# Wheeled floor robot with arm and gripper

**Who and why**
- University and college labs teach navigation and grasping together. They need a small floor robot that finds a plastic cup, picks it up and carries it.
- Each lab orders one and maintains it itself, so a worn arm joint must be replaceable with hand tools.
- About 20 a year. Mid-priced: cost matters, but a robot that students can repair matters more.

**What it carries**
- The lab's netbook: 249 × 170 × 28 mm closed, 1.26 kg, with a 20 mm round battery along its hinge. It comes out without tools.
- A laser scanner, 50 × 50 × 70 mm, with two M3 threads on the diagonal of a 40 mm square. It needs a clear 240° view, 100 to 200 mm above the floor.
- A ceiling localiser of two 50 mm square boards, with four M3 holes on a 42 mm square. It looks straight up.

**Handling**
- 100 g at full reach; at least 320 mm from the shoulder to the fingertips.
- Cups 50 to 65 mm across and about 100 mm tall, standing on the floor.

**Driving**
- Dry indoor floors, door sills of 5 mm, 0.4 m/s or more.
- Turns on the spot and passes a 400 mm gap with the arm ahead.
- No more than 7.5 kg with the netbook, so that one person can lift it.

**Power**
- 14.4 V battery, 25 W on average, 1.5 h of mixed driving and arm work.
- Recharged within 4 h.

**Safety**
- Stops short of a stair edge at any speed.
- One stop button halts wheels and arm. Releasing it starts nothing.

# The design

## What 100 g costs at arm's length

With the arm level, the cup hangs 352 mm from the shoulder: 0.1 × 9.81 × 0.352 = 0.35 N m. I estimate the arm beyond the shoulder at 0.42 kg, centred 185 mm out, which adds 0.76 N m. The shoulder must hold 1.1 N m. This load sizes the arm and can also tip the robot.

## The castor goes under the arm

Two driven wheels on a 258 mm track turn the robot on the spot, inside a round body 340 mm across the bumper. The third support could stand behind or ahead. Behind, the robot would tip about its axle: the cup alone, 499 mm ahead, gives 0.49 N m, while the netbook, centred 6 mm behind the axle, returns 0.08 N m. So the castor stands ahead and touches the floor 108 mm in front of the axle. About that point the loaded arm pulls about 1.4 N m. The netbook alone resists with 1.26 × 9.81 × 0.114 = 1.4 N m, and the base adds to that. With the arm turned across the line from castor to wheel, the netbook's lever is only 88 mm, but netbook, battery, wheel motors and gearboxes together still resist with 1.6 N m.

A 5 mm sill against the 40 mm castor roller needs 0.88 of the castor's load as push. At 25 N, with the arm drawn in, that is 22 N, or 0.36 N m at each 65 mm wheel. Motor, belt and 25:1 gearbox give 0.3 N m continuously and 1.0 N m at peak. The tyres need a friction of about 0.56 for that, and √(32.5² − 27.5²) / 27.5 = 0.63 when they climb the sill themselves, which has to be tried. The controller holds the wheels to 706°/s, which is 0.4 m/s.

Each wheel module swings on a 5 mm pin and drops 10° when lifted, which trips a sensor. A tail roller hangs 6.5 mm clear of the floor, so it stays off while the castor climbs.

## Finding room for netbook, scanner and localiser

The arm's box takes the front of the deck. At most 168 mm remains behind its feet, and the netbook needs 170 mm lying flat. Leaning at 63° through a slot, it takes 170 cos 63° + 28 sin 63° = 102 mm of length, or 114 mm with its battery, sits low, and slides out upward by hand.

On top of the deck the scanner's window would be above the 200 mm limit. It hangs head down under the nose instead, with its window about 135 mm up. The side plates enter its view about 122° from straight ahead, just outside the 240° fan. The localiser stands on a bridge between two legs, with its top at 302 mm.

## A frame that slots together

Side plates, deck, bridge, brace and backrest are 6 mm acrylic, joined by tabs, M3 screws and trapped nuts. The loaded arm and scanner try to lift the deck about the front of the side plates with 1.9 N m. If the rear screws alone resist, they hold 15 N, and the two strips beside the wire opening, 63 mm wide in all, see 15 N × 98 mm / 379 mm³ = 3.9 MPa. Acrylic is usually held to 5 to 10 MPa for years, but the mortises' square, laser-cut corners can double or triple the stress. They need a radius, and the deck annealing and a long load test, before release.

## Seven equal servos

One bought smart servo, 1.5 N m at stall and 0.3 N m for hours, drives every arm axis, so a lab keeps one spare type.

- **Shoulder:** a single servo would hold 73% of its stall torque. Two back to back hold 37% of 3.0 N m, still above their continuous 0.6 N m, so the level pose is for brief holds.
- **Elbow:** about 0.34 N m is just too much for one servo for hours; a pair has 0.6 N m.
- **Pan:** gravity does not load it. An inertia of about 0.04 kg m² at 5 rad/s² takes 0.2 N m of 0.3 N m.
- **Wrist roll:** the hand's offset weight takes under 0.05 N m.

The pan servo's plain bush should not carry the tipping moment alone. A 110 mm disc therefore runs on four ball supports. With the arm ahead, the front ball takes about 27 N and the horn holds about 20 N down. Turned 135°, the arm tips over supports only 21 mm from the pan axis, and the horn holds about 55 N; the servo's maker must be asked whether it bears that.

The links are 1.5 mm 5052 sheet, folded to forks and a channel. Slots of ±0.4 mm set each servo pair to its fork as bent. The reach is 170 + 65 + 132 = 367 mm with the fingers parallel. At the shoulder's lower limit, 42.5° below level, a vertical forearm brings the fingertips to 44 mm above the floor, which is low enough for a 100 mm cup.

## Fingers that swing

A crank on the last servo pushes two acetal links, which swing two 7075 levers. Sliding jaws would stay parallel but need guides. With the pads parallel they stand 70 mm apart. At 0.3 N m each link carries 0.15 / 0.0065 = 23 N, and each pad presses with 23 × 26 / 48 = 12 N, or 10 to 11 N on cups of 50 to 65 mm. That is ample for 1 N of cup, and enough to dent a thin one, so the controller must limit it.

## Processes for twenty a year

No mould pays at this volume. Shells, swing arms and servo feet are printed in PA12 powder, which lets posts, hooks and the battery box grow in one piece. The large shells are divided into sections and glued on tongues and laps; pivot bores are reamed. Frame plates are laser-cut. Arm sheets are cut, bent on a 1.5 mm inside radius and anodised. Rollers, pulleys, hubs and bushes are turned from bar.

Servos, wheel motors, gearboxes, bearings, ball supports, sensors, battery and connectors are bought.

## Current and leads

The pack holds 14.4 V × 3 Ah = 43 Wh. The wheel motors run from it directly, and three 5 A converters make 12 V for the servos. Pan and shoulder draw 4.5 A at stall, the elbow 3 A, wrist, gripper and localiser lamps 3.1 A. Each converter's servo leads have their own plug series, so a swap cannot overload one.

Leads for elbow and hand cross the shoulder at its axis, where their length hardly changes. A loop ahead of the arm box gives slack for the pan.

## Edges and the stop button

The two front cliff sensors look down 32 mm ahead of the castor's contact while it trails, but only 8 mm until it swings round after reversing. I estimate a stop at 19 to 22 mm from 0.3 m/s, but 50 mm or more from the 0.5 m/s that the motors could reach, so the controller holds top speed to 0.4 m/s. Growing with the square of the speed, a stop from there takes 34 to 39 mm, still more than 32 mm.

After reversing or turning on the spot, the controller creeps at 0.05 m/s for the first 100 mm forwards, about eight times the castor's trail, so that the castor can swing round. A stop then takes at most 22 × 0.05 / 0.3 = 3.7 mm of the 8 mm. It also creeps whenever it reverses, since a hard stop with the tail roller past the edge could tip the robot over backwards.

Before release the cliff sensors must look more than 39 mm ahead of the trailing castor, and others must look down behind the wheels, further than a stop takes, which has to be tested. Their places have to be worked out: the nose's wall and the castor's well hemm in the front ones, and the bay floor lies low over the tail.

The stop button's contacts cut wheels, arm and the main switch's holding circuit. Power returns only when someone presses the separate start button beside it or the base's own power key.

## Building and repairing

The chassis is glued first, then takes wheels, castor, sensors, boards and the converters' hood. The top shell follows with its leads already plugged in, then bumper and battery. The frame is screwed on as a unit, then deck, bridge and the arm from its base outward. The elbow's channel screws go in before the shoulder fork, by a long driver through the channel's 4 mm holes, which the fork's own screws then use. The netbook goes in last.

## Check against the brief

- **Payload and reach:** reach met, 367 mm, or about 359 mm with the fingers shut. 100 g is held level only briefly; how long has to be tested. The brief does not ask for hours, which at 1.1 against 0.6 N m would need stronger servos or a balancing spring.
- **Finding the cup:** missed; the scan plane passes about 35 mm above a 100 mm cup, and the hand's sensor plate is empty. A sensor for it must be chosen and fitted.
- **Cups:** met by geometry, 70 mm between parallel pads. They converge on smaller cups.
- **Floor pick-up:** met, fingertips down to 44 mm. The lowered arm crosses the scan plane, so the clear view is missed meanwhile; the buyer has to be asked about that.
- **Scanner and localiser:** views met with the arm clear of them; the scanner has about 2° to spare each side.
- **Netbook:** met, lifts out by hand once unplugged.
- **Speed:** met, 0.4 m/s, but only forwards and where the map rules out an edge; elsewhere missed, at 0.3 m/s. Also missed, at 0.05 m/s, in reverse and for the first 100 mm after reversing or turning on the spot. **Sill:** clearance met, grip to be tested with the arm drawn in, as the controller must hold it there.
- **Turning and gap:** met; it turns about the middle of its axle and is at most 340 mm wide.
- **Mass:** 6.5 kg estimated; to be weighed.
- **Run time:** 43 / 25 = 1.7 h on paper; average draw to be tested.
- **Charging:** about 3 h at 1.25 A; to be tested.
- **Stair edge:** missed above 0.3 m/s, and in reverse, since no sensor looks down behind; otherwise forwards at up to 0.3 m/s, and at a creep just after reversing, to be tested. From full speed the castor goes over and the robot should rest on its belly. The controller keeps to 0.3 m/s wherever the map does not rule out an edge.
- **Stop button:** it cuts the power to wheels and arm, and releasing it starts nothing. Neither has brakes, so the arm sags, which is a miss, and the wheels may coast, which is to be tested. Before release the wheels must brake electrically when the power goes, and shoulder and elbow need brakes that hold without power. Still to be worked out are a circuit that shorts the wheel motors although they feed its supply while they coast, and the size and place of the arm's brakes. Their weight adds to the arm's load and they draw current while released, so payload, mass and run time must be checked with them fitted.
- **Repair:** met; the arm's joints are screwed.
- **Cost:** not costed; parts and labour must be priced before release.

One more weak spot: the copper at the pan and shoulder converter may reach 120 °C at stall, and needs a test. Left open in the bay, it could burn a finger or melt a lead, so a hood printed in PA12 covers the middle of the power board, where the converters lie. Its top stands 14 mm above the board, air enters under its rim and leaves through 4 mm holes, and three of the board's screws hold it. It must be in place for that test.

The model doesn't yet have the cliff sensors that look further ahead and behind, a sensor for finding the cup, the radii in the deck's mortises, or the wheel and arm brakes.

design.py (build123d, millimetres) builds the pieces and their assembly, and ends with product, the parts list, where each made piece names the folder of its shop programs. Its other words: bodies: what moves as one, the first standing still; joins: how the copies of a body hold; joints: a tree, each at 0 in the pose drawn; stops: copies that meet at the end of a range; loops: pins that close a linkage; couples: gears, screws, belts and cables; rolls: how it runs on the floor; springs: their two ends; cables: drawn only; order: each copy with the way it comes from, and how far; show: about six seconds of the product at work; along: threaded on before the wire is fixed; yearly: how many are made in a year; spec: the ratings, loads, sizes and flows of such a product; drives: what moves each axis; tools: tool points with their payload. Part 1 of 4:

FILE: design.py
"""A floor-robot base with an acrylic frame, a laser scanner, a ceiling localiser and a servo arm of four axes with a gripper.

The robot faces -x; its left side is -y. The origin lies on the floor between the drive wheels.
"""
from functools import cache
from math import cos, radians, sin, sqrt

from build123d import *


WALL, SEAM, PRINT_FIT, GLUE_GAP = 2.4, 0.3, 0.2, 0.1
TOP_JOINT_Y, BUMPER_JOINT_Y, LAP, CHASSIS_END_X = 82, 130, 8, 141     # chassis, top and bumper are glued from sections that fit the printer
TONGUE_XS, TONGUE_Z, TONGUE_L = ((-92, -65), (-47, 90)), (15.2, 19.2), 5     # tongues locate the chassis's sections and carry the wheels' load
BASE_R, NOSE_R, STEP_X = 166.5, 158, -12              # the body steps in under the bumper
BELLY_Z, BELLY_R, RIM_Z, RIM_R = 12, 124, 20, 132
SPLIT_Z, TOP_Z, TRIM_END_X = 42, 80, 128              # the grey chassis shows up to SPLIT_Z
CROWN_R, EDGE_Z, EDGE_R, STEP_EDGE_R = 135, 76, 6, 3
NOSE_TOP_Z, NOSE_EDGE_Z, DOME_R = 76.5, 71, 110
BUMPER_R, BUMPER_LEAN, BUMPER_LOW_Z, BUMPER_TOP_Z, BUMPER_EDGE_Z = 170, 1.7, 14, 83, 77.5
BUMPER_TRAVEL, BUMPER_GAP, BUMPER_EDGE_R = 5, 11, 9
BROW_X, BROW_R, BADGE_R, BADGE_X, BADGE_T = -19, 78, 72, -48, 1.5     # the raised half round and its name plate
CHEEK_EDGE = ((-49, 59), (STEP_X, 169))               # front edge of the top shell, from the brow outward
BAY_X, BAY_Y, BAY_R, LEDGE_X, LEDGE_Z = -22, 100, 144, 12, 52
BAY_FLOOR_Z, PANEL_T = 22.6, 2
BAY_HOLES, BAY_TAB_X, BAY_TAB_W = [(25, 38), (90, 38)], (116, 136), 14
BUTTON_X, BUTTON_YS, BUTTON_D, LAMP_YS = -35, (-40, 0, 40), 11, (-54, 14, 54)
SPEAKER_ANGLE, SPEAKER_Z, SPEAKER_D, GRILLE_W, GRILLE_TOP_Z = -60.5, 56, 20, 30, 69
JACK_ANGLE, JACK_Z, JACK_PAD_R = 56, 52, 163
DIN_R, DIN_Z, DIN_D, DIN_WELL_W = 151, 72, 11, 20     # the mini-DIN 7 serial port, in a notch above the jack
RECEIVER_X, RECEIVER_Z = -149, 80.3
MOUNTS = [(x, y) for x in (-14, 76) for y in (-106, 106)]
SOCKET_X, SOCKET_PITCH, SOCKET_CUT = -2, 47, (11.4, 42.5)     # D-sub 25, shell size 3
SOCKET_FLANGE, SOCKET_RIM, JACK_POST_H, HOOD = (12.5, 53, 1), (22, 68, 2), 6, (16, 55, 22)
SOCKET_SCREWS = [(SOCKET_X, s * SOCKET_PITCH / 2) for s in (-1, 1)]
PILOT, CLEAR_M2, CLEAR_M3, BOSS_D = 2.3, 2.3, 3.4, 7

# ---- base: inside
SHELL_POSTS = [(x, s * y) for x, y in ((-108, 66), (-66, 100), (104, 114)) for s in (-1, 1)]
GATE_POSTS = [(126, -88), (126, 88)]
FLOOR_POSTS = [(20, -92), (76, -92)]
BATTERY_X, BATTERY, BATTERY_PLAY, CONTACTS_AT, CONTACTS = -56, (54, 146, 44), 0.5, (46, 37), (22, 12, 3)
BATTERY_KEY, SCOOP_Y, SCOOP = 10, -45, (24, 20)       # the pack's cut corner, and the two finger scoops beside it
DOCK_CONTACTS, DOCK_D, DOCK_STEM_D = [(-106, -46), (-106, 46)], 14, 4
DOOR_POSTS = [(BATTERY_X, -81), (BATTERY_X, 81)]
CHASSIS_JOINT_Y = BATTERY[1] / 2 + BATTERY_PLAY + WALL
PCB_T, MAIN_X, MAIN_Z, MAIN_SIZE, SWITCH_H = 1.6, -64, 63.5, (74, 140), 7
PLUNGER_D, KEY_TRAVEL, KEY_LIFT, KEY_SOCKET = 3.5, 0.3, 0.8, 2.5
MAIN_HOLES = [(x, y) for x in (-32, 17) for y in (-65, 65)] + [(17, -20), (17, 20), (-32, -12)]
MAIN_PLUGS = {"Battery": (-37, 36), "Thermistor": (-37, 47.5), "Charger": (-37, 22), "Dock": (-37, -28), "Bay": (-15, 70), "Serial": (-16, -9), "Serial port": (5, 57),
              "Left wheel": (17, -38), "Right wheel": (17, 46), "Speaker": (5.5, -70), "Receiver": (-13, -70), "Wall": (-1.5, 70), "Bump 1": (-22.5, -70), "Bump 2": (8, 70),
              "Cliff 1": (19, 57.5), "Cliff 2": (-37, 56), "Cliff 3": (-37, -45), "Cliff 4": (-3.5, -70), "Drop 1": (28, -65.5), "Drop 2": (28, 65.5), "Drop 3": (-37, -1)}     # those on an edge face outward
POWER_AT, POWER_SIZE = (50, 35), (68, 118)
POWER_PLUGS = {"Bay": (-13.5, -50), "Stop button": (7.5, -53), "Hub": (29, -26), "Pan": (29, -13.5), "Shoulder": (29, -2.3), "Elbow": (29, 17.5), "Wrist": (29, 37),
               "Bus adapter": (19, 46.5), "Localiser": (6, 54), "Localiser serial": (-12, 54), "Bridge": (-4, 46.5), "Bay signals": (-17, 46.5)}
BAY_POLE_PITCH, BAY_POLE_H, BAY_PEGS = 5.7, 25, (8, -3.2, 3)     # Mega-Fit 2 x 2 on the power board: its height with the plug in, and its two pegs' place and size
WRIST_POLE_PITCH, WRIST_PEGS = 3, (-2, 6, 1.3)        # Micro-Fit 3.0 of three poles on the power board, and its two pegs' place and size
HUB_AT, HUB_PITCH, SERIAL_AT, BUS_AT = (100, -39), 16.5, [(34, -50), (58, -50)], (110, 38)
POWER_HOLES = [(x, y) for x in (-29, 29) for y in (-54, 54)] + [(29, 7.5)]
POWER_POSTS = [(POWER_AT[0] + x, POWER_AT[1] + y) for x, y in POWER_HOLES]
GUARD_X, GUARD_Y, GUARD_H, GUARD_T, GUARD_GAP = (-33, 21), 36, 14, 1.5, 3     # the hood over the converters, between the power board's plugs; air enters by the gap under its rim
GUARD_HOLES = [*POWER_HOLES[:2], POWER_HOLES[4]]
CASTOR_X, CASTOR_TRAIL, CASTOR_WELL, CASTOR_ROOF = -120, 12, (33.5, 30), (14, 50)     # the well's radius and height, at the foot and the top of its cone
CROWN_D, CROWN_Z, CASTOR_BEARING, STEM_L = 26, (41, 49), (6, 19, 6), 16     # an ISO 7379 shoulder screw slides in two 626 ball bearings
BEARING_ZS = CASTOR_ROOF[1], CASTOR_ROOF[1] + CASTOR_BEARING[2]
CASTOR_DROP, CASTOR_TOP_Z = STEM_L - 2 * CASTOR_BEARING[2], BEARING_ZS[1] + CASTOR_BEARING[2] + WALL
CASTOR_SENSOR_X, CASTOR_SENSOR_GAP = CASTOR_X - 16, 13     # the stem's head leaves its beam when the castor drops
ROLLER_D, ROLLER_W, ROLLER_EDGE, ROLLER_PIN = 40, 14, 2, (4, 22)
TAIL_X, TAIL_D, TAIL_EDGE, TAIL_PIN, TAIL_LOW_Z = 104, 14, 0.8, (3, 20), 10
TAIL_SCREWS = [(TAIL_X, -15), (TAIL_X, 15)]
TAIL_AXLE_Z = TAIL_D / 2 + 6.5                        # the robot stands on three wheels; the tail roller stays clear while the castor climbs a 6.4 mm sill
GUIDES, GUIDE_TAB_Z = [(-126, -80), (-126, 80)], (17.3, 19.7)
GLIDES, GLIDE_Z = [(-56, -104), (-56, 104)], 76.7     # pads on which the bumper's ends land when they are leant on
GUIDE_PLAY, BUMP_STOP_Y, SENSOR_GAP = 0.6, 15, 5
BUMP_SPRING_Y, BUMP_SPRING_Z, BUMP_SPRING_X, BUMP_SPRING = 62, sum(GUIDE_TAB_Z) / 2, (-152, -130), (7, 0.6)     # level with the guides, so that they don't cock the bumper
SENSOR_R, SENSOR_Z, CLIFF_ANGLES, WALL_ANGLE = 138, 30, (113, 162, 198, 247), 125
BUMP_SENSOR, DROP_SENSOR = (-96, 100), (-47, 115.7, 36)
LEAD_SOCKET_R, LEAD_SOCKET_ANGLE, LEAD_SOCKET = 145, 235, (6, 10, 9)     # the receiver is plugged in from below, once the bumper is on
CLIP_ANGLES, CLIP_R, CLIP_Z = (195, 210, 225), 165.7, 58
HANGERS, HANGER_Y, HANGER = ((48, 74.4), (-2, 74.4), (-40, 68.4)), 126, (7, 2.8)     # hooks under the top shell carry its leads past the wheels: x and z, y, window
HOOK_W, HOOK_T, HOOK_MOUTH = 4, 1.2, 0.9

# ---- wheel modules
TRACK, WHEEL_D, WHEEL_W, RIM_D, TYRE_GRIP = 258, 65, 16, 57, 1.3
AXLE_Z = WHEEL_D / 2
SWING_Y, SWING_T, SWING_DROP = 110.5, 6, 10           # inner face of the arm, its thickness, degrees of drop
SWING_PIVOT, SWING_HUB_Y, SWING_PIN = (76, 33), (107, 131), (5, 40)
SWING_BORE, LUG_BORE, LUG_Y, NOSE_PLAY, FLAG_L = 5.1, 5.03, (BAY_Y + WALL + 0.5, 138), 0.4, 7     # hub and lugs are reamed
SWING_NOSE = (-32, 34, 42)                            # its tip, underside and top
MOTOR_AT, MOTOR_D, MOTOR_L, MOTOR_SHAFT_D, MOTOR_PITCH = (48, 38), 27.7, 31, 2.3, 16
MOTOR_PRESS, INPUT_PRESS, OUTPUT_FLAT, WHEEL_HUB, WHEEL_PCD, WEB_T, SET_SCREW = 0.03, 0.05, 2.5, (24, 7), 17, 3, (3, 8)     # the flat: from the axis
GEARBOX_D, GEARBOX_L, GEARBOX_PCD, GEARBOX_RATIO, INPUT_D, OUTPUT_D, OUTPUT_L = 32, 17, 24, 25, 4, 6, 24
PULLEY_Y, PULLEY_W, BELT_W, BELT_T, GROOVE_W, SMALL_PULLEY_D, BIG_PULLEY_D = 104.5, 5, 3, 1, 3.15, 11, 29
LIFT_SPRING_X, LIFT_SPRING_Y, LIFT_SPRING_Z, LIFT_SPRING = (-29.5, 78.5), 107.2, 60, (8, 0.7)     # 5 N: it drops a lifted wheel, and can't raise the tail before the tyres slide
HOOK_PIN, HOOK_SLOT, HOOK_EDGE = (3, 8), 1.3, 3.5     # each hook stands in a slot, round a cross pin
HOOK_PIN_XS = LIFT_SPRING_X[0] + LIFT_SPRING[1] + HOOK_PIN[0] / 2, LIFT_SPRING_X[1] - LIFT_SPRING[1] - HOOK_PIN[0] / 2
WELL_Y, ARCH_R, ARCH_T, ARCH_Y, ARCH_LIP, ARCH_END_Z = 149.5, WHEEL_D / 2 + 2.5, 1.6, 118.5, 3, 46     # the arch shuts the tyre off from the leads, and ends over the motor
ARCH_SCREWS, ARCH_EAR_Z, ARCH_NOTCH = ((-2, 156), (24, 156)), (30, 32), (122, 44)     # the notch clears the wheel-drop sensor
ARCH_HOOK_ANGLES, ARCH_HOOK_Y, ARCH_HOOK = (55, 90, 125), 142, (5.4, 1.8)     # for the motor's leads

# ---- frame
PLATE_T, TAB_PLAY, SIDE_Y = 6, 0.4, 140
FOOT_TOP_Z, DECK_TOP_Z, BRIDGE_Z = TOP_Z + PLATE_T, 204.5, 266
DECK_Z = DECK_TOP_Z - PLATE_T
DECK_Y, DECK_NOSE_X, DECK_NOSE_R = 156, -28, 164
SIDE_FRONT_X, SIDE_CURVE_Z, SIDE_CURVE_R = -74, 182, 112
DECK_TABS, FOOT_TAB, TOWER_X, BRIDGE_TAB = ((-53, -41), (60, 72)), (10, 34), (-18.5, 25.5), (-7, 19)
DECK_SCREW_XS, FOOT_SCREW_XS, NUT_DEPTH = (-65, 49), (-6, 50), 10
WIRE_OPENING, NETBOOK_SLOT = ((-49, -20), 118), ((4, 41.7), 127)
BRACE_X, BRACE_LOW_Z, BRACE_TAB, ARM_LEADS = -56, 160, (166, 178), (-73, 42)   # the brace, and the hole for the arm's leads
NETBOOK, NETBOOK_SLANT, NETBOOK_X, NETBOOK_EDGE_R, LID_T = (170, 249, 28), 63, -19.7, 3, 8
REST_SPAN, REST_TABS, PORT_AT = (26, 126), ((30, 50), (104, 118)), (85, 12)   # along the netbook
NETBOOK_STOPS, STOP_BUTTON_Y, STOP_PAD_D = [(-36.8, -80), (-36.8, 80)], 116, 36
START_BUTTON_Y, START_D = 84, 12                      # a second power key, lit, within reach above the netbook
LOCALISER_X, LOCALISER_W, LOCALISER_PITCH = 6, 50, 42
SPACER_D, SPACER_BORE, SHORT_SPACER, MID_SPACER, LONG_SPACER = 6, 3.2, 3, 6, 15
SCANNER_X, SCANNER_W, SCANNER_H, SCANNER_SEAM, SCANNER_HOLES = -153, 50, 70, 29, [(-20, 20), (20, -20)]

# ---- AX-12 servo: z runs along the output from the horn's face, and the case's long end points to -x
SERVO_TOP, SERVO_END, SERVO_HALF, CORE_HALF, BOSS_HALF = 11.5, -38.5, 16, 11.5, 10
FRONT_Z, REAR_Z, BACK_Z, FLANGE_T = -5, -37, -40, 4
SERVO_MID_Z = (FRONT_Z + REAR_Z) / 2
EAR_XS, EAR_Y, END_EAR_X, END_EAR_Y = (-8, -16, -24, -32), 13.5, -36, 8
HORN_D, HORN_T, HORN_PCD, HORN_RECESS = 22, 4.7, 16, 2.6
MOUNT_EARS = [(x, y) for x in (EAR_XS[1], EAR_XS[3]) for y in (-EAR_Y, EAR_Y)]
SHOE_T, SHOE_TAB_T, SHOE_PITCH = 3, 2, (8, 5)         # the servo foot, and where its inserts lie
SHOE_INSERT, SHOE_FLOOR = (2, 4), 1.3                 # M2 x 4 heat-set inserts, which the screws draw against this floor
SHOE_REACH = SHOE_T - SERVO_END
SHOE_PAD_X = SHOE_FLOOR + SHOE_INSERT[1] - SHOE_REACH
SHOE_HOLES = [(b * SHOE_PITCH[1], SERVO_MID_Z + a * SHOE_PITCH[0]) for a in (-1, 1) for b in (-1, 1)]
PAIR_Y = 42                                           # horn faces of a pair of servos

# ---- arm
SHEET_T, BEND_R = 1.5, 1.5
OUTER_R = BEND_R + SHEET_T
BOX_X, BOX_W, BOX_H, BOX_HOLE_D, BOX_HOLE_PITCH, BOX_HOLE_Z, BOX_TAB = -121, 114, 37, 15, 27.5, 19.5, (13, 14, 8)
PAN_X, DISC_D, DISC_BORE, HUB_T, BALL_CIRCLE_R = -111, 110, 8, 6, 40
HUB_D, HUB_BORE, HUB_RECESS, HUB_SPIGOT = 25, 5, (HORN_D + 0.1, 1.5), (DISC_BORE - 0.15, 2.8)     # its recess and spigot centre the turret on the horn
BALL_D, SHIM_T, GROMMET = 8, 0.5, (19, 11, 1.5)       # the shims that set the balls to the disc, and the grommet for the leads
BOX_TOP_Z = DECK_TOP_Z + BOX_H
PAN_HORN_Z = BOX_TOP_Z - SHEET_T - FRONT_Z
DISC_Z = PAN_HORN_Z + HUB_T
POST_W, RISER_HALF, RISER_PIVOT_Z, RISER_L, RISER_LEAN, SETTING_PCD = 30, 38, 35, 36, 27.5, 18
LINK_W, UPPER_L, SHOULDER_FORK_L, ELBOW_FORK_L = 25, 170, 29, 25
FORK_PLAY, RISER_PLAY, PAIR_ADJUST = 0.05, 0.1, 0.4   # a side; slots set each pair of servos to its fork as bent
CHANNEL_HALF, CHANNEL_TAB_Y, CHANNEL_HOLE_D, CHANNEL_HOLE_PITCH = 20, 33.5, 8, 23.5
ACCESS_D = 4                                          # a long driver reaches the elbow's screws through the holes for the fork's
FORK_WINDOW, FORK_WINDOW_SET = (3.5, 8), 6.5
TIE_MOUNT, TIE_WINDOW, TIE_BAND = (12.5, 4.4), (10, 2.8), (2.5, 0.8)     # they take the strain of the leads on each side of the shoulder
RISER_TIE_X, CHANNEL_TIE_XS = 52, (54.5, 101.5)
UPRIGHT_HALF, FORK_HALF = RISER_HALF + RISER_PLAY + SHEET_T, PAIR_Y + FORK_PLAY + SHEET_T
CHANNEL_END = UPPER_L - SHOE_REACH - SHEET_T
PAIR_HOLES = [(s * (PAIR_Y + SERVO_MID_Z + y), z) for y in (-SHOE_PITCH[0], SHOE_PITCH[0]) for s in (-1, 1) for z in (-SHOE_PITCH[1], SHOE_PITCH[1])]
INNER_HOLES, OUTER_HOLES = PAIR_HOLES[:4], PAIR_HOLES[4:]
FOREARM_L, ROLL_OFFSET = ELBOW_FORK_L - BACK_Z, 18.5
WRIST_HOLES = [(y, ROLL_OFFSET + x) for x in EAR_XS[1:3] for y in (-EAR_Y, EAR_Y)]

# ---- hand: x runs along the fingers, y across them, z out of the front of the hand plate
CRANK_X, CRANK_D, CRANK_T, CRANK_BORE, CRANK_SINK_D, CRANK_POSE = 24, 25, 5, 6, 4.5, 25
GRIP_HORN_Z = -SHEET_T - FRONT_Z
LEVER_T, FINGER_PIVOT, FINGER_ARM = 3, (50, 35), 26
LEVER_Z = GRIP_HORN_Z + CRANK_T - LEVER_T
LINK_Z = GRIP_HORN_Z + CRANK_T
PIVOT_BORE, PIVOT_COLLAR_D = 3.1, 8
PIVOT_D, PIVOT_PLAY, LINK_PIN_D, LINK_BUSH_L, ROD_W = 5, 0.05, 5, 3.3, 8
HOLDER_X, HOLDER_L, HOLDER_W, HOLDER_T, PAD_Y, PAD_T, TANG = 64, 68, 25, 8, 35, 2, (5, 28)
STRAP_W, STAY_H, STAY_L = 8, 10, 14                   # the strap across the fingers' pivots, and the stay at the wrist
CRANK_PIN = (-HORN_PCD / 2 * cos(radians(CRANK_POSE)), -HORN_PCD / 2 * sin(radians(CRANK_POSE)))
ROD_L = sqrt(CRANK_PIN[0] ** 2 + (FINGER_PIVOT[1] - CRANK_PIN[1]) ** 2)
VISOR_PIVOT, VISOR_EAR_R, VISOR_HALF, VISOR_L, VISOR_TILT, VISOR_RISE = (8, 24.5), 5.5, 20.5, 38, 43, 8

# ---- the pose, in degrees
PAN_POSE, SHOULDER_POSE, ELBOW_POSE, ROLL_POSE = 8.5, 82.5, 64.5, 8

X, Y, Z = Vector(1, 0, 0), Vector(0, 1, 0), Vector(0, 0, 1)
WORLD, SIDES, CUT, KEEP = Location(), (-1, 1), Mode.SUBTRACT, Mode.INTERSECT


# ================================================================ features
def block(xs, ys, zs, mode=Mode.ADD):
    """A box between two x, two y and two z."""
    with Locations(tuple(sum(v) / 2 for v in (xs, ys, zs))):
        Box(*(abs(b - a) for a, b in (xs, ys, zs)), mode=mode)


def bosses(axis, spots, d, span, mode=Mode.ADD):
    """Cylinders along "x", "y" or "z" over a span; a spot gives the other two coordinates."""
    k = "xyz".index(axis)
    with Locations(*[(*spot[:k], sum(span) / 2, *spot[k:]) for spot in spots]):
        Cylinder(d / 2, abs(span[1] - span[0]), rotation=((0, 90, 0), (90, 0, 0), (0, 0, 0))[k], mode=mode)


def holes(axis, spots, d, span=(-400, 400)):
    bosses(axis, spots, d, span, CUT)


def pull(axis, sketch, span, mode=Mode.ADD):
    """Extrudes a sketch along "x", "y" or "z" over a span; the sketch is drawn in the other two coordinates."""
    plane = {"x": Plane.YZ.offset(min(span)), "y": Plane.XZ.offset(-max(span)), "z": Plane.XY.offset(min(span))}[axis]
    return extrude(plane * sketch, amount=abs(span[1] - span[0]), mode=mode)


def spin(*corners, mode=Mode.ADD):
    """Revolves an outline of (radius, z) about z."""
    return revolve(Plane.XZ * outline(*corners), Axis.Z, mode=mode)


def outline(*corners):
    """A polygon of (x, y) or (x, y, corner radius)."""
    with BuildSketch() as s:
        Polygon(*[c[:2] for c in corners], align=None)
        for x, y, *radius in corners:
            if radius:
                fillet(s.vertices().sort_by_distance((x, y, 0))[0], radius[0])
    return s.sketch


def both_sides(*corners):
    """A polygon that is symmetric about the x axis, from its corners at +y."""
    return outline(*corners, *[(x, -y, *r) for x, y, *r in reversed(corners) if y])


def window(xs, ys, r=0):
    """A rectangle between two x and two y."""
    with BuildSketch() as s:
        with Locations((sum(xs) / 2, sum(ys) / 2)):
            size = abs(xs[1] - xs[0]), abs(ys[1] - ys[0])
            RectangleRounded(*size, r) if r else Rectangle(*size)
    return s.sketch


def slot(a, b, width):
    """A round-ended slot between two centres."""
    with BuildSketch() as s:
        SlotCenterPoint((Vector(a) + Vector(b)) / 2, b, width)
    return s.sketch


def wrap(a, ra, b, rb):
    """Two circles and the tangents between them."""
    a, b = Vector(a), Vector(b)
    along, lean = (b - a).normalized(), (ra - rb) / (b - a).length
    normals = [along * lean + Z.cross(along) * side * sqrt(1 - lean ** 2) for side in SIDES]
    with BuildSketch() as s:
        with BuildLine():
            ThreePointArc(a + normals[0] * ra, a - along * ra, a + normals[1] * ra)
            ThreePointArc(b + normals[0] * rb, b + along * rb, b + normals[1] * rb)
            for n in normals:
                Line(a + n * ra, b + n * rb)
        make_face()
    return s.sketch


def u_section(web, tip, half):
    """Sheet bent to a U: the web's outer face at x = web, the legs' ends at x = tip, outer faces at y = +-half."""
    inner = web + (SHEET_T if tip > web else -SHEET_T)
    return both_sides((web, half, OUTER_R), (tip, half), (tip, half - SHEET_T), (inner, half - SHEET_T, BEND_R))


def pair_slots(spots, span):
    """Slots along x for the M2 screws of a pair of servos."""
    for y, z in spots:
        pull("x", slot((y - PAIR_ADJUST, z), (y + PAIR_ADJUST, z), CLEAR_M2), span, CUT)


def hook(size, y, z, way):
    """A clip for leads, seen along them, with its window about (y, z). It stands on what lies above (way 1) or below (-1), and opens toward the middle of the robot."""
    ys, side = about(size[0] / 2, y), 1 if y > 0 else -1
    edge = z + way * size[1] / 2
    with BuildSketch() as s:
        add(window(grown(ys, HOOK_T), (z - way * (size[1] / 2 + HOOK_T), edge + way * 3), 0.8))
        add(window(ys, about(size[1] / 2, z)), mode=CUT)
        add(window((y, y - side * size[0]), (edge, edge - way * HOOK_MOUTH)), mode=CUT)
    return s.sketch


def circle_of(d, count, start=0, centre=(0, 0)):
    return [(centre[0] + d / 2 * cos(radians(start + 360 * k / count)), centre[1] + d / 2 * sin(radians(start + 360 * k / count))) for k in range(count)]


def about(half, centre=0):
    return centre - half, centre + half


def grown(span, more):
    return min(span) - more, max(span) + more


def sided(side, span):
    return side * span[0], side * span[1]


def polar(radius, angle):
    return radius * cos(radians(angle)), radius * sin(radians(angle))


ORIGIN = [(0, 0)]


# ================================================================ standard parts
def pan_screw(d, length, head=None):
    """ISO 7045, or a pan-head tapping screw with the head given."""
    across, high = head or {2: (4, 1.6), 2.5: (5, 2.1), 3: (5.6, 2.4)}[d]
    with BuildPart() as p:
        spin((0, -length), (0.38 * d, -length), (d / 2, 0.12 * d - length), (d / 2, 0), (across / 2, 0), (across / 2, high, 0.55 * high), (0, high))
        for size in ((0.55 * across, 0.2 * d), (0.2 * d, 0.55 * across)):
            block(about(size[0] / 2), about(size[1] / 2), (0.4 * high, high), CUT)
    return p.part


def tapping_screw(length):
    return pan_screw(2.9, length, (5.5, 2.4))


def socket_screw(length, kind="button", d=3):
    """ISO 7380 "button", ISO 4762 "cap" or ISO 10642 "sunk", whose length takes in its head."""
    key, *head = {("button", 3): [2, (2.85, 0), (2.85, 0.4), (1.9, 1.65, 1.5), (0, 1.65)],
                  ("cap", 3): [2.5, (2.75, 0), (2.75, 3, 0.3), (0, 3)],
                  ("sunk", 2): [1.3, (2.25, 0), (0, 0)]}[kind, d]
    with BuildPart() as p:
        spin((0, -length), (0.38 * d, -length), (d / 2, 0.12 * d - length), (d / 2, d / 2 - head[0][0] if kind == "sunk" else 0), *head)
        with BuildSketch(Plane.XY.offset(head[-1][1])):
            RegularPolygon(key / 2, 6, major_radius=False)
        extrude(amount=-1.2, mode=CUT)
    return p.part


def set_screw(d, length):
    """ISO 4026."""
    with BuildPart() as p:
        spin((0, -length), (0.38 * d, -length), (d / 2, 0.12 * d - length), (d / 2, 0), (0, 0))
        with BuildSketch():
            RegularPolygon(d / 4, 6, major_radius=False)
        extrude(amount=-1.2, mode=CUT)
    return p.part


def make_shoulder_screw():
    """ISO 7379; its shoulder ends on z = 0."""
    r = CASTOR_BEARING[0] / 2 - 0.01
    with BuildPart() as p:
        spin((0, -9.5), (1.9, -9.5), (2.5, -8.9), (2.5, 0), (r, 0), (r, STEM_L), (5, STEM_L), (5, STEM_L + 4.5, 0.5), (0, STEM_L + 4.5))
        with BuildSketch(Plane.XY.offset(STEM_L + 4.5)):
            RegularPolygon(1.5, 6, major_radius=False)
        extrude(amount=-2.5, mode=CUT)
    return p.part


def nut(d, flats, high, collar=0):
    """ISO 4032 or 4035; with a collar, ISO 10511."""
    with BuildPart() as p:
        with BuildSketch():
            RegularPolygon(flats / 2, 6, major_radius=False)
        extrude(amount=high)
        if collar:
            bosses("z", ORIGIN, flats - 0.3, (high, high + collar))
        holes("z", ORIGIN, d)
    return p.part


def ring(outside, bore, high):
    with BuildPart() as p:
        bosses("z", ORIGIN, outside, (0, high))
        holes("z", ORIGIN, bore)
    return p.part


def insert(d, length):
    with BuildPart() as p:
        spin((d / 2, -length), (d / 2 + 0.5, -length), (d / 2 + 0.5, 0), (d / 2, 0))
    return p.part


def dowel(d, length):
    """ISO 2338."""
    with BuildPart() as p:
        bosses("z", ORIGIN, d, (0, length))
        chamfer(p.edges().filter_by(GeomType.CIRCLE), d / 10)
    return p.part


# ================================================================ base shells
def dome(radius, low, top, crown, edge, inset=0, lean=0, edge_r=EDGE_R):
    """A drum with a crowned top and a round edge, as it is outside or a wall further in."""
    with BuildPart() as p:
        spin((0, low - inset), (radius - inset, low - inset), (radius - lean - inset, edge - inset, edge_r - inset), (crown, top - inset, 150 - inset), (0, top - inset))
    return p.part


def behind(shift, brow_r):
    """The plan behind the top shell's front edge, moved forward by shift."""
    (x0, y0), (x1, y1) = CHEEK_EDGE
    with BuildSketch() as s:
        add(both_sides((x0 - shift, y0), (x1 - shift, y1), (x1 - shift, 200), (200, 200)))
        with Locations((BROW_X, 0)):
            Circle(brow_r)
        fillet([v for v in s.vertices() if abs(Vector(v.X - BROW_X, v.Y).length - brow_r) < 0.01 and v.Y], 12)
    return s.sketch


def shell_body(inset=0):
    """The whole top of the base: the full drum behind, and the smaller nose under the bumper."""
    plan = behind(-inset, BROW_R - inset)
    with BuildPart() as p:
        add(dome(BASE_R, RIM_Z, TOP_Z, CROWN_R, EDGE_Z, inset))
        pull("z", plan, (0, 100), KEEP)
        if inset < STEP_EDGE_R:
            rim = plan.faces()[0].outer_wire()
            fillet([e for e in p.edges() if (e @ 0.5).Z > RIM_Z and all(rim.distance_to((*tuple(e @ t)[:2], 0)) < 0.01 for t in (0, 0.5, 1))
                    and not (e.geom_type == GeomType.LINE and abs((e % 0).Z) > 0.9 and abs((e @ 0).Y) < NOSE_R)], STEP_EDGE_R - inset)
        add(dome(NOSE_R, RIM_Z, NOSE_TOP_Z, DOME_R, NOSE_EDGE_Z, inset))
    return p.part


def chassis_plan(inset=0):
    with BuildSketch() as s:
        Circle(BASE_R - inset)
        add(behind(-inset, BROW_R), mode=KEEP)
        Circle(NOSE_R - inset)
    return s.sketch


def trim_band(inset=0):
    """Where the chassis shows from the side."""
    return outline((-200, 0), (TRIM_END_X - inset, 0), (TRIM_END_X - inset, SPLIT_Z, 3), (-200, SPLIT_Z))


def grille_arch(inset=0):
    half = GRILLE_W / 2 - inset
    with BuildSketch() as s:
        add(window(about(half), (SPLIT_Z + inset, GRILLE_TOP_Z - GRILLE_W / 2)))
        with Locations((0, GRILLE_TOP_Z - GRILLE_W / 2)):
            Circle(half)
        add(window(about(GRILLE_W), (0, SPLIT_Z + inset)), mode=CUT)
    return s.sketch


def radial(angle, sketch, span):
    """A sketch drawn across and up, pulled along a radius of the base."""
    with BuildPart() as p:
        extrude(Plane(origin=(*polar(span[0], angle), 0), x_dir=(*polar(1, angle + 90), 0), z_dir=(*polar(1, angle), 0)) * sketch, amount=span[1] - span[0])
    return p.part


def disc_at(z, d):
    with BuildSketch() as s:
        with Locations((0, z)):
            Circle(d / 2)
    return s.sketch


def battery_plan(more=0):
    """One corner is cut off, so that the pack goes in one way only."""
    x, y = BATTERY[0] / 2 + more, BATTERY[1] / 2 + more
    return outline((-x, -y, 4), (x - BATTERY_KEY, -y), (x, BATTERY_KEY - y), (x, y, 4), (-x, y, 4))


def castor_housing(hollow):
    """The castor's well with the seat of its two bearings above it, from inside or outside."""
    (r, z), (roof_r, roof_z), (_, outside, wide) = CASTOR_WELL, CASTOR_ROOF, CASTOR_BEARING
    seat = (outside + PRINT_FIT) / 2
    with BuildPart() as p:
        if hollow:
            spin((0, 0), (r, 0), (r, z), (roof_r, roof_z), (seat + 0.5, roof_z), (seat, roof_z + 0.5), (seat, roof_z + 2 * wide), (seat - 2, roof_z + 2 * wide),
                 (seat - 2, CASTOR_TOP_Z), (0, CASTOR_TOP_Z))
        else:
            spin((0, BELLY_Z), (r + WALL, BELLY_Z), (r + WALL, z + 1), (seat + 3, roof_z + wide), (seat + 3, CASTOR_TOP_Z), (0, CASTOR_TOP_Z))
    return Pos(CASTOR_X, 0, 0) * p.part


def hook_slot(pin_x, y):
    """A slot for the suspension spring's hook, and the hole for its cross pin."""
    block(about(6, pin_x), about(HOOK_SLOT / 2, y), (LIFT_SPRING_Z - LIFT_SPRING[0] / 2 - 0.7, 100), CUT)
    holes("y", [(pin_x, LIFT_SPRING_Z)], HOOK_PIN[0] + PRINT_FIT, about(20, y))


@cache
def chassis():
    floor, roof = BELLY_Z + WALL, BELLY_Z + BATTERY[2] + BATTERY_PLAY
    pocket = about(BATTERY[0] / 2 + BATTERY_PLAY, BATTERY_X), about(BATTERY[1] / 2 + BATTERY_PLAY)
    scoops = [(x, SCOOP_Y) for x in pocket[0]]
    board = [(MAIN_X + x, y) for x, y in MAIN_HOLES]
    sensors = [polar(SENSOR_R, a) for a in (*CLIFF_ANGLES, WALL_ANGLE)] + [(BUMP_SENSOR[0], s * BUMP_SENSOR[1]) for s in SIDES]
    drops = [(DROP_SENSOR[0], s * DROP_SENSOR[1]) for s in SIDES]
    arches = [(x, s * y) for x, y in ARCH_SCREWS for s in SIDES]
    springs = [(s * BUMP_SPRING_Y, BUMP_SPRING_Z) for s in SIDES]
    (px, pz), (tip, under, over) = SWING_PIVOT, SWING_NOSE
    drop_z = pz + (under - pz) * cos(radians(SWING_DROP)) - (px - tip) * sin(radians(SWING_DROP))
    guide = grown((SWING_Y, SWING_Y + SWING_T), NOSE_PLAY)
    with BuildPart() as room:
        spin((0, floor), (BELLY_R - 1, floor), (RIM_R - 1, RIM_Z + WALL), (200, RIM_Z + WALL), (200, 100), (0, 100))
        pull("z", chassis_plan(WALL), (0, 100), KEEP)
    with BuildPart() as tail_wall:
        add(ring(400, 2 * (BASE_R - WALL - SEAM), 100))
        pull("y", trim_band(SEAM), about(200), CUT)
    with BuildPart() as wells:
        for s in SIDES:
            pull("z", outline((-19, s * 103.5), (65, s * 103.5), (65, s * WELL_Y), (-ARCH_R, s * WELL_Y, 3), (-ARCH_R, s * 120), (-19, s * 120)), (0, RIM_Z + WALL))
        bosses("z", ORIGIN, 2 * (BASE_R - WALL - 1), (0, 100), KEEP)
        pull("z", chassis_plan(WALL + 1), (0, 100), KEEP)
    with BuildPart() as p:
        pull("z", chassis_plan(), (BELLY_Z, SPLIT_Z))
        add(room.part, mode=CUT)
        add(tail_wall.part, mode=CUT)
        # battery box, with the main board's posts on it and ahead of it
        block(grown(pocket[0], WALL), grown(pocket[1], WALL), (BELLY_Z, roof + WALL))
        bosses("z", scoops, SCOOP[0] + 2 * WALL, (BELLY_Z, BELLY_Z + SCOOP[1] + WALL))
        bosses("z", board, BOSS_D, (BELLY_Z, MAIN_Z))
        for x, y in board:
            if x < pocket[0][0]:
                block((x, pocket[0][0]), about(WALL / 2, y), (BELLY_Z, roof))
        bosses("z", DOOR_POSTS, BOSS_D + 4, (BELLY_Z, BELLY_Z + 12))
        for s in SIDES:                                 # flanges of the glued joints
            block((-RIM_R + 20, RIM_R - 10), sided(s, (CHASSIS_JOINT_Y - WALL, CHASSIS_JOINT_Y + TONGUE_L + SEAM + WALL)), (BELLY_Z, RIM_Z + WALL))
        add(castor_housing(hollow=False))
        # posts and bosses
        bosses("z", SHELL_POSTS, 12, (BELLY_Z, SPLIT_Z + 1.5))
        bosses("z", FLOOR_POSTS + POWER_POSTS + TAIL_SCREWS, BOSS_D, (BELLY_Z, BAY_FLOOR_Z))
        bosses("z", GUIDES, BOSS_D + 1, (RIM_Z, RIM_Z + 12))
        bosses("z", sensors, BOSS_D, (RIM_Z, SENSOR_Z))
        bosses("z", drops, BOSS_D, (BELLY_Z, DROP_SENSOR[2]))
        bosses("z", arches, BOSS_D, (RIM_Z, ARCH_EAR_Z[0]))
        bosses("z", [(CASTOR_SENSOR_X, 0)], BOSS_D, (CROWN_Z[0], CASTOR_TOP_Z))
        for s in SIDES:
            # pivot lugs and spring post of the swing arm
            lug = outline((px - 8, BELLY_Z), (px + 8, BELLY_Z), (px + 6.5, pz + 6.5, 5), (px - 6.5, pz + 6.5, 5))
            pull("y", lug, sided(s, (LUG_Y[0], SWING_HUB_Y[0] - SEAM)))
            pull("y", lug, sided(s, (SWING_HUB_Y[1] + SEAM, LUG_Y[1])))
            holes("y", [SWING_PIVOT], LUG_BORE, sided(s, grown(LUG_Y, 1)))
            post_x, tie_x = HOOK_PIN_XS[0] + HOOK_EDGE, SHELL_POSTS[2][0]
            pull("y", outline((post_x, BELLY_Z), (post_x, LIFT_SPRING_Z + 5), (post_x - 12, LIFT_SPRING_Z + 5), (tie_x, SPLIT_Z - 6), (tie_x, BELLY_Z)), sided(s, (LUG_Y[0], guide[0])))
            hook_slot(HOOK_PIN_XS[0], s * LIFT_SPRING_Y)
            block((tie_x, px + 8), sided(s, (BAY_Y - 4, BAY_Y + WALL + 1)), (BELLY_Z, RIM_Z + WALL))     # rib from the spring post to the pivot
            # the arm's nose runs in a slot, which takes the wheel's side load; its floor is the drop stop
            block((DROP_SENSOR[0], post_x), sided(s, (guide[0], guide[1] + 3)), (BELLY_Z, DROP_SENSOR[2]))
            block((tip - 0.5, post_x), sided(s, (guide[1], guide[1] + 3)), (BELLY_Z, over - 0.5))
            block((tip - FLAG_L - 1, post_x), sided(s, guide), (drop_z, 100), CUT)
            block((-140, -112), about(SENSOR_GAP / 2 + 0.5, s * BUMP_SENSOR[1]), (SENSOR_Z - 1, SENSOR_Z + 7), CUT)
        # underside
        spin((BELLY_R, BELLY_Z), (RIM_R, RIM_Z), (200, RIM_Z), (200, 0), (BELLY_R, 0), mode=CUT)
        with BuildPart(mode=Mode.ADD):
            bosses("x", springs, BUMP_SPRING[0] + 6, (-NOSE_R, BUMP_SPRING_X[1] + WALL))
            bosses("z", ORIGIN, 2 * NOSE_R - WALL, (0, 100), KEEP)
        add(wells.part, mode=CUT)
        block((CHASSIS_END_X, 200), about(200), (0, 100), CUT)
        pull("z", Pos(BATTERY_X, 0) * battery_plan(BATTERY_PLAY), (0, roof), CUT)
        holes("z", scoops, SCOOP[0], (0, BELLY_Z + SCOOP[1]))
        block(about(WALL + 1, pocket[0][0]), *[about(size / 2 + PRINT_FIT, centre) for size, centre in zip(CONTACTS, CONTACTS_AT)], CUT)
        add(castor_housing(hollow=True), mode=CUT)
        block(about(TAIL_D / 2 + 1, TAIL_X), about(TAIL_PIN[1] / 2 + SEAM), (0, floor), CUT)
        holes("z", SHELL_POSTS, 7.4, (0, SPLIT_Z - WALL))
        holes("z", SHELL_POSTS, BOSS_D + 1.4, (SPLIT_Z, 100))
        holes("z", SHELL_POSTS + GATE_POSTS, 3.8)
        holes("z", DOOR_POSTS + TAIL_SCREWS + GUIDES + sensors + drops + FLOOR_POSTS, PILOT)
        holes("z", board, PILOT, (roof + WALL / 2, 100))     # blind, so that no screw reaches the pack
        holes("z", POWER_POSTS, PILOT, (floor, 100))
        holes("z", arches, PILOT, (RIM_Z + 1, 100))
        holes("z", [(CASTOR_SENSOR_X, 0)], PILOT, (CASTOR_TOP_Z - 10, 100))
        holes("z", DOCK_CONTACTS, DOCK_STEM_D + PRINT_FIT)
        holes("x", springs, BUMP_SPRING[0] + 1.6, (-200, BUMP_SPRING_X[1]))
        for angle in CLIFF_ANGLES:
            add(radial(angle, window(about(7.3), (0, SENSOR_Z)), (SENSOR_R + 3.7, SENSOR_R + 14.3)), mode=CUT)
        add(radial(WALL_ANGLE, window(about(7), about(3.5, SENSOR_Z + 4), 2), (NOSE_R - 5, 200)), mode=CUT)
        add(radial(LEAD_SOCKET_ANGLE, window(about(LEAD_SOCKET[1] / 2 + PRINT_FIT), (0, SENSOR_Z)), about(LEAD_SOCKET[0] / 2 + PRINT_FIT, LEAD_SOCKET_R)), mode=CUT)
    return p.part


def make_chassis_centre():
    (low, high), end, lead = TONGUE_Z, CHASSIS_JOINT_Y + TONGUE_L, 0.8
    with BuildPart() as p:
        add(chassis())
        block(about(200), about(CHASSIS_JOINT_Y), (0, 100), KEEP)
        for s in SIDES:
            for xs in TONGUE_XS:
                pull("x", outline(*[(s * y, z) for y, z in ((CHASSIS_JOINT_Y, low), (end - lead, low), (end, low + lead), (end, high - lead), (end - lead, high), (CHASSIS_JOINT_Y, high))]), xs)
    return p.part


def side_chassis(side):
    with BuildPart() as p:
        add(chassis())
        block(about(200), sided(side, (CHASSIS_JOINT_Y, 200)), (0, 100), KEEP)
        for xs in TONGUE_XS:
            block(grown(xs, GLUE_GAP), (0, side * (CHASSIS_JOINT_Y + TONGUE_L + SEAM)), grown(TONGUE_Z, GLUE_GAP), CUT)
    return p.part


def make_left_chassis():
    return side_chassis(-1)


def make_right_chassis():
    return side_chassis(1)


def badge_shape(more=0):
    with BuildSketch() as s:
        with Locations((BROW_X, 0)):
            Circle(BADGE_R + more)
        add(window((BADGE_X + more, 100), about(100)), mode=CUT)
        fillet([v for v in s.vertices() if abs(v.Y) > 1], 3 + more)
    return s.sketch

@cache
def top_shell():
    notch = polar(DIN_R, JACK_ANGLE), polar(200, JACK_ANGLE)
    with BuildPart() as inside:
        # the bay's walls and its ledge
        block((BAY_X - WALL, 200), about(BAY_Y + WALL), (LEDGE_Z - WALL, TOP_Z))
        block((LEDGE_X - WALL, 200), about(BAY_Y + WALL), (BAY_FLOOR_Z + PANEL_T, TOP_Z))
        for s in SIDES:
            block((BAY_X - WALL, LEDGE_X), sided(s, (BAY_Y, BAY_Y + WALL)), (BAY_FLOOR_Z + PANEL_T, TOP_Z))
            block((SWING_NOSE[0] + 1, SWING_NOSE[0] + 12), sided(s, (SWING_Y + 1.5, SWING_Y + SWING_T + 1)), (SWING_NOSE[2], TOP_Z))   # the swing arm's upper stop
            for x, z in HANGERS:
                pull("x", hook(HANGER, s * HANGER_Y, z, 1), about(HOOK_W / 2, x))
        pull("z", slot(*notch, DIN_WELL_W + 2 * WALL), (DIN_Z - WALL, TOP_Z))
        bosses("z", SHELL_POSTS, BOSS_D, (SPLIT_Z, TOP_Z))
        bosses("z", MOUNTS, 10, (TOP_Z - 12, TOP_Z))
        add(radial(JACK_ANGLE, disc_at(JACK_Z, 17), (JACK_PAD_R, 200)))
        add(shell_body(WALL / 2), mode=KEEP)
    with BuildPart() as p:
        add(shell_body())
        add(shell_body(WALL), mode=CUT)
        pull("y", trim_band(), about(200), CUT)
        add(inside.part)
        pull("y", outline((BAY_X, 100), (BAY_X, LEDGE_Z, 3), (LEDGE_X, LEDGE_Z, 2), (LEDGE_X, 0), (200, 0), (200, 100)), about(BAY_Y), CUT)
        holes("y", BAY_HOLES, 3, about(BAY_Y + WALL))
        # the bay's socket stands inside a low rim
        for inset, mode in ((0, Mode.ADD), (2, CUT)):
            pull("z", window(about(SOCKET_RIM[0] / 2 - inset, SOCKET_X), about(SOCKET_RIM[1] / 2 - inset), 6 - inset), (LEDGE_Z, LEDGE_Z + SOCKET_RIM[2]), mode)
        block(about(SOCKET_CUT[0] / 2, SOCKET_X), about(SOCKET_CUT[1] / 2), (0, 100), CUT)
        pull("z", slot(*SOCKET_SCREWS, CLEAR_M3), (0, 100), CUT)
        pull("z", slot(*notch, DIN_WELL_W), (DIN_Z, 100), CUT)
        holes("z", notch[:1], DIN_D + PRINT_FIT)
        holes("z", SHELL_POSTS, PILOT, (0, SPLIT_Z + 13))
        holes("z", MOUNTS, 4, (TOP_Z - 8, 100))
        holes("z", FOOT_SCREWS, 7.5, (TOP_Z - 7, 100))                          # room for the frame's screw heads
        holes("z", [(BUTTON_X, y) for y in BUTTON_YS], BUTTON_D + 2)
        holes("z", [(BUTTON_X, y) for y in LAMP_YS], 3)
        pull("z", badge_shape(0.8), (TOP_Z - 1, 100), CUT)
        add(radial(SPEAKER_ANGLE, grille_arch(), (BASE_R - 5, 200)), mode=CUT)
        add(radial(JACK_ANGLE, disc_at(JACK_Z, 8.4), (JACK_PAD_R - 1, 200)), mode=CUT)
    return p.part


def past_joint(mid_wall, joint_y, side):
    """All outside a lap joint, and the inner half of the wall over the lap."""
    with BuildPart() as p:
        add(mid_wall)
        block(about(200), sided(side, (joint_y - LAP, joint_y)), (0, 100), KEEP)
        block(about(200), sided(side, (joint_y, 200)), (0, 100))
    return p.part


def cheek_room(side):
    return past_joint(shell_body(WALL / 2), TOP_JOINT_Y, side)


def cheek(side):
    with BuildPart() as p:
        add(top_shell())
        add(cheek_room(side), mode=KEEP)
    return p.part


def make_left_cheek():
    return cheek(-1)


def make_right_cheek():
    return cheek(1)


def make_top_centre():
    with BuildPart() as p:
        add(top_shell())
        for s in SIDES:
            add(cheek_room(s), mode=CUT)
    return p.part


def make_tailgate():
    def hoop(inset):
        with BuildPart() as h:
            add(dome(BASE_R, RIM_Z, TOP_Z, CROWN_R, EDGE_Z, inset))
            holes("z", ORIGIN, 2 * (BAY_R + inset))
            block((0, 200), about(BAY_Y - SEAM - inset), (0, 100), KEEP)
        return h.part
    with BuildPart() as floor:
        bosses("z", ORIGIN, 2 * BASE_R - WALL, (RIM_Z, RIM_Z + WALL))
        block((CHASSIS_END_X + SEAM, 200), about(200), (0, 100), KEEP)
    with BuildPart() as p:
        add(hoop(0))
        add(hoop(WALL), mode=CUT)
        holes("z", ORIGIN, 2 * (BASE_R - WALL), (0, RIM_Z + WALL))
        holes("z", ORIGIN, 2 * (BAY_R + WALL + 1), (0, BAY_FLOOR_Z + PANEL_T))
        add(floor.part)
        bosses("z", GATE_POSTS, BOSS_D + 1, (RIM_Z + WALL, EDGE_Z))
        holes("z", GATE_POSTS, PILOT, (0, RIM_Z + 16))
    return p.part


def bumper_skin(inset):
    return dome(BUMPER_R, BUMPER_LOW_Z, BUMPER_TOP_Z, DOME_R, BUMPER_EDGE_Z, inset, BUMPER_LEAN, BUMPER_EDGE_R)


@cache
def bumper():
    springs = [(s * BUMP_SPRING_Y, BUMP_SPRING_Z) for s in SIDES]
    with BuildPart() as stops:                          # they meet the chassis at the end of the stroke, and take a knock off the guides
        for s in SIDES:
            block((-200, 0), about(4, s * BUMP_STOP_Y), (RIM_Z, RIM_Z + 10))
        holes("z", [(-BUMPER_TRAVEL, 0)], 2 * NOSE_R)
    with BuildPart() as inside:
        add(stops.part)
        bosses("z", GLIDES, BOSS_D, (GLIDE_Z, BUMPER_TOP_Z))
        bosses("x", springs, BUMP_SPRING[0] + 1, (-200, BUMP_SPRING_X[0]))
        bosses("x", springs, BUMP_SPRING[0] - 2, (-200, BUMP_SPRING_X[0] + 5))
        for (x, y), s in zip(GUIDES, SIDES):
            pull("z", window((-200, x + 8), about(9, y), 4), GUIDE_TAB_Z)
            pull("z", slot((x - BUMPER_TRAVEL, y), (x - 2, y), SPACER_D + 2 * GUIDE_PLAY), GUIDE_TAB_Z, CUT)
            pull("z", wrap((x - 2, y), SPACER_D / 2 + GUIDE_PLAY, (x - 0.05, y), SPACER_D / 2 + 0.05), GUIDE_TAB_Z, CUT)   # the seat that centres it at rest
            block((-200, BUMP_SENSOR[0] - 13.5), about(WALL / 2, s * BUMP_SENSOR[1]), (SENSOR_Z + 0.5, SENSOR_Z + 5.5))   # flag for the bump sensor
        for angle in CLIP_ANGLES:                       # clips for the receiver's lead
            add(radial(angle, window(about(2), about(2, CLIP_Z)), (CLIP_R - 1.9, 200)))
            add(radial(angle, window(about(2), (CLIP_Z - 0.7, CLIP_Z + 2)), about(0.65, CLIP_R)), mode=CUT)
        add(bumper_skin(WALL / 2), mode=KEEP)
    with BuildPart() as p:
        add(bumper_skin(0))
        add(bumper_skin(WALL), mode=CUT)
        pull("z", behind(BUMPER_GAP, BROW_R + BUMPER_GAP), (0, 100), CUT)
        pull("y", outline((-58, BUMPER_LOW_Z), (-20, SPLIT_Z + 4), (0, 0), (-58, 0)), about(200), CUT)
        add(inside.part)
        bosses("z", [(RECEIVER_X, 0)], 22, (RECEIVER_Z - 3.5, RECEIVER_Z))
        holes("z", [(RECEIVER_X, 0)], 8.5)
        add(radial(WALL_ANGLE, window(about(8), about(3.5, SENSOR_Z + 4), 2), (NOSE_R, 200)), mode=CUT)
    return p.part


def bumper_section(mode):
    with BuildPart() as p:
        add(bumper())
        add(past_joint(bumper_skin(WALL / 2), BUMPER_JOINT_Y, 1), mode=mode)
    return p.part


def make_bumper():
    return bumper_section(CUT)


def make_bumper_end():
    return bumper_section(KEEP)


def make_speaker_cover():
    """Drawn on the +x side of the base."""
    with BuildPart() as flange:
        add(radial(0, window(about(GRILLE_W / 2 + 3), (SPLIT_Z + SEAM, GRILLE_TOP_Z - 3)), (150, 200)))
        bosses("z", ORIGIN, 2 * (BASE_R - WALL), (0, 100), KEEP)
    with BuildPart() as p:
        add(radial(0, grille_arch(SEAM), (150, 200)))
        bosses("z", ORIGIN, 2 * BASE_R, (0, 100), KEEP)
        add(flange.part)
        holes("z", ORIGIN, 2 * (BASE_R - WALL - 1.5))
        bosses("x", [(0, SPEAKER_Z)], SPEAKER_D + 3.6, (NOSE_R + 1, BASE_R - WALL))
        holes("x", [(0, SPEAKER_Z)], SPEAKER_D + 0.5, (0, BASE_R - WALL))
        holes("x", [(0, SPEAKER_Z), *circle_of(8.6, 6, 30, (0, SPEAKER_Z)), *circle_of(17, 8, 0, (0, SPEAKER_Z))], 2)
    return p.part


def make_name_plate():
    with BuildPart() as p:
        extrude(badge_shape(), amount=BADGE_T)
    return p.part


def make_button():
    """Its socket sits on the switch's plunger, and its flange keeps it under the shell."""
    top, flange = TOP_Z + 1 - (MAIN_Z + PCB_T + SWITCH_H), TOP_Z - WALL - KEY_LIFT - (MAIN_Z + PCB_T + SWITCH_H)
    with BuildPart() as p:
        spin((0, flange), (BUTTON_D / 2, flange), (BUTTON_D / 2, top, 0.8), (0, top))
        bosses("z", ORIGIN, BUTTON_D + 5, (flange - 1.2, flange))
        bosses("z", ORIGIN, PLUNGER_D + 3, (-KEY_SOCKET, flange))
        holes("z", ORIGIN, PLUNGER_D + SEAM, (-KEY_SOCKET, 0))
    return p.part


def make_bay_floor():
    with BuildPart() as p:
        with BuildSketch():
            Circle(BAY_R + WALL)
            add(window((LEDGE_X - WALL, 200), about(BAY_Y + WALL)), mode=KEEP)
            add(window(BAY_TAB_X, about(BAY_TAB_W / 2 + 1.5)), mode=CUT)     # a springy tab, cut free on three sides
            add(window((BAY_TAB_X[0] + 1.5, BAY_TAB_X[1]), about(BAY_TAB_W / 2)))
        extrude(amount=PANEL_T)
        holes("z", FLOOR_POSTS + POWER_POSTS, CLEAR_M3)
    return p.part


def make_battery_door():
    with BuildPart() as p:
        extrude(window(about(BATTERY[0] / 2 + 2.5), about(DOOR_POSTS[1][1] + 6), 12), amount=PANEL_T)
        holes("z", [(0, y) for _, y in DOOR_POSTS], CLEAR_M3)
    return p.part


# ================================================================ running gear
GEARBOX_HOLES, MOTOR_HOLES, WHEEL_HOLES = circle_of(GEARBOX_PCD, 4, 45), circle_of(MOTOR_PITCH, 2, 90), circle_of(WHEEL_PCD, 3, 60)
SHOULDER_Z = GEARBOX_L + 0.5                          # along the gearbox: where the wheel's hub begins and ends
HUB_FACE_Z = SHOULDER_Z + WHEEL_HUB[1]


def swing_arm(side):
    """Carries gearbox and motor; y runs outward from its inner face."""
    (px, pz), axle, (tip, under, over) = SWING_PIVOT, (0, AXLE_Z), SWING_NOSE
    screws = [(x, AXLE_Z + z) for x, z in GEARBOX_HOLES] + [(MOTOR_AT[0] + x, MOTOR_AT[1] + z) for x, z in MOTOR_HOLES]
    with BuildPart() as p:
        for shape in (wrap(axle, 17.5, MOTOR_AT, 15), wrap(MOTOR_AT, 14, SWING_PIVOT, 7), window((tip, 0), (under, over))):
            pull("y", shape, sided(side, (0, SWING_T)))
        block((tip - FLAG_L, tip), sided(side, about(0.8, DROP_SENSOR[1] - SWING_Y)), (over - 5, over))     # flag for the wheel-drop sensor
        bosses("y", [SWING_PIVOT], 13, sided(side, [y - SWING_Y for y in SWING_HUB_Y]))
        lug, spring_y = about(HOOK_EDGE, HOOK_PIN_XS[1]), LIFT_SPRING_Y - SWING_Y
        pull("y", outline((lug[0] - 8, pz), (px + 6, pz), (lug[1], LIFT_SPRING_Z + 5), (lug[0], LIFT_SPRING_Z + 5), (lug[0], LIFT_SPRING_Z - 6)), sided(side, (0, SWING_T)))
        block(lug, sided(side, (spring_y - HOOK_PIN[1] / 2, 0)), (LIFT_SPRING_Z - 10, LIFT_SPRING_Z + 5))
        hook_slot(HOOK_PIN_XS[1], side * spring_y)
        holes("y", [SWING_PIVOT], SWING_BORE)
        holes("y", [axle], 12.2)
        holes("y", [MOTOR_AT], 8.2)
        holes("y", screws, 2.8)
        holes("y", screws, 5.5, sided(side, (0, WALL)))
    return p.part


def make_right_swing_arm():
    return swing_arm(1)


def make_left_swing_arm():
    with BuildPart() as p:
        add(mirror(swing_arm(1), Plane.XZ, mode=Mode.PRIVATE))
    return p.part


def wheel_arch():
    """The right one: a hood over tread and hub. It stands on the rim of the wheel's well, and carries the motor's leads on its back."""
    floor, outer, wall = RIM_Z + WALL, ARCH_R + ARCH_T, WELL_Y + ARCH_T
    with BuildPart() as lip:
        bosses("y", [(0, AXLE_Z)], 2 * (outer + ARCH_LIP), (ARCH_Y, ARCH_Y + ARCH_T))
        block(about(50), about(200), (0, MOTOR_AT[1] + MOTOR_D / 2), CUT)
    with BuildPart() as p:
        add(lip.part)
        for r, end, mode in ((outer, wall, Mode.ADD), (ARCH_R, WELL_Y, CUT)):
            pull("y", slot((0, 0), (0, AXLE_Z), 2 * r), (ARCH_Y, end), mode)
        block(about(50), about(200), (-50, floor), CUT)
        block((0, 50), (0, WELL_Y), (0, ARCH_END_Z), CUT)
        block((-50, 0), (0, ARCH_NOTCH[0]), (0, ARCH_NOTCH[1]), CUT)
        bosses("z", ORIGIN, 2 * (NOSE_R - WALL - 2 * SEAM), (0, 100), KEEP)
        for x, y in ARCH_SCREWS:
            pull("z", outline((x - 4, WELL_Y), (x + 4, WELL_Y), (x + 4, y + 4, 3.5), (x - 4, y + 4, 3.5)), ARCH_EAR_Z)
        holes("z", ARCH_SCREWS, CLEAR_M3)
        for angle in ARCH_HOOK_ANGLES:
            extrude(Pos(0, 0, AXLE_Z) * Rot(0, 90 - angle, 0) * (Plane.YZ * hook(ARCH_HOOK, ARCH_HOOK_Y, outer + ARCH_HOOK[1] / 2, -1)), amount=HOOK_W / 2, both=True)
        holes("y", [(0, AXLE_Z)], 2 * ARCH_R, (ARCH_Y, WELL_Y))
    return p.part


def make_right_wheel_arch():
    return wheel_arch()


def make_left_wheel_arch():
    with BuildPart() as p:
        add(mirror(wheel_arch(), Plane.XZ, mode=Mode.PRIVATE))
    return p.part


def make_gearbox():
    with BuildPart() as p:
        spin((INPUT_D / 2 + 0.05, -2), (6, -2), (6, 0), (GEARBOX_D / 2, 0), (GEARBOX_D / 2, GEARBOX_L, 1), (4.05, GEARBOX_L), (4.05, 11), (9.5, 11), (9.5, 3), (INPUT_D / 2 + 0.05, 3))
        holes("z", GEARBOX_HOLES, 2.5, (0, 6))
    return p.part


def make_gearbox_input():
    with BuildPart() as p:
        bosses("z", ORIGIN, INPUT_D, (PULLEY_Y - SWING_Y - SWING_T, 3.1))
        bosses("z", ORIGIN, 7, (3.1, 7))
    return p.part
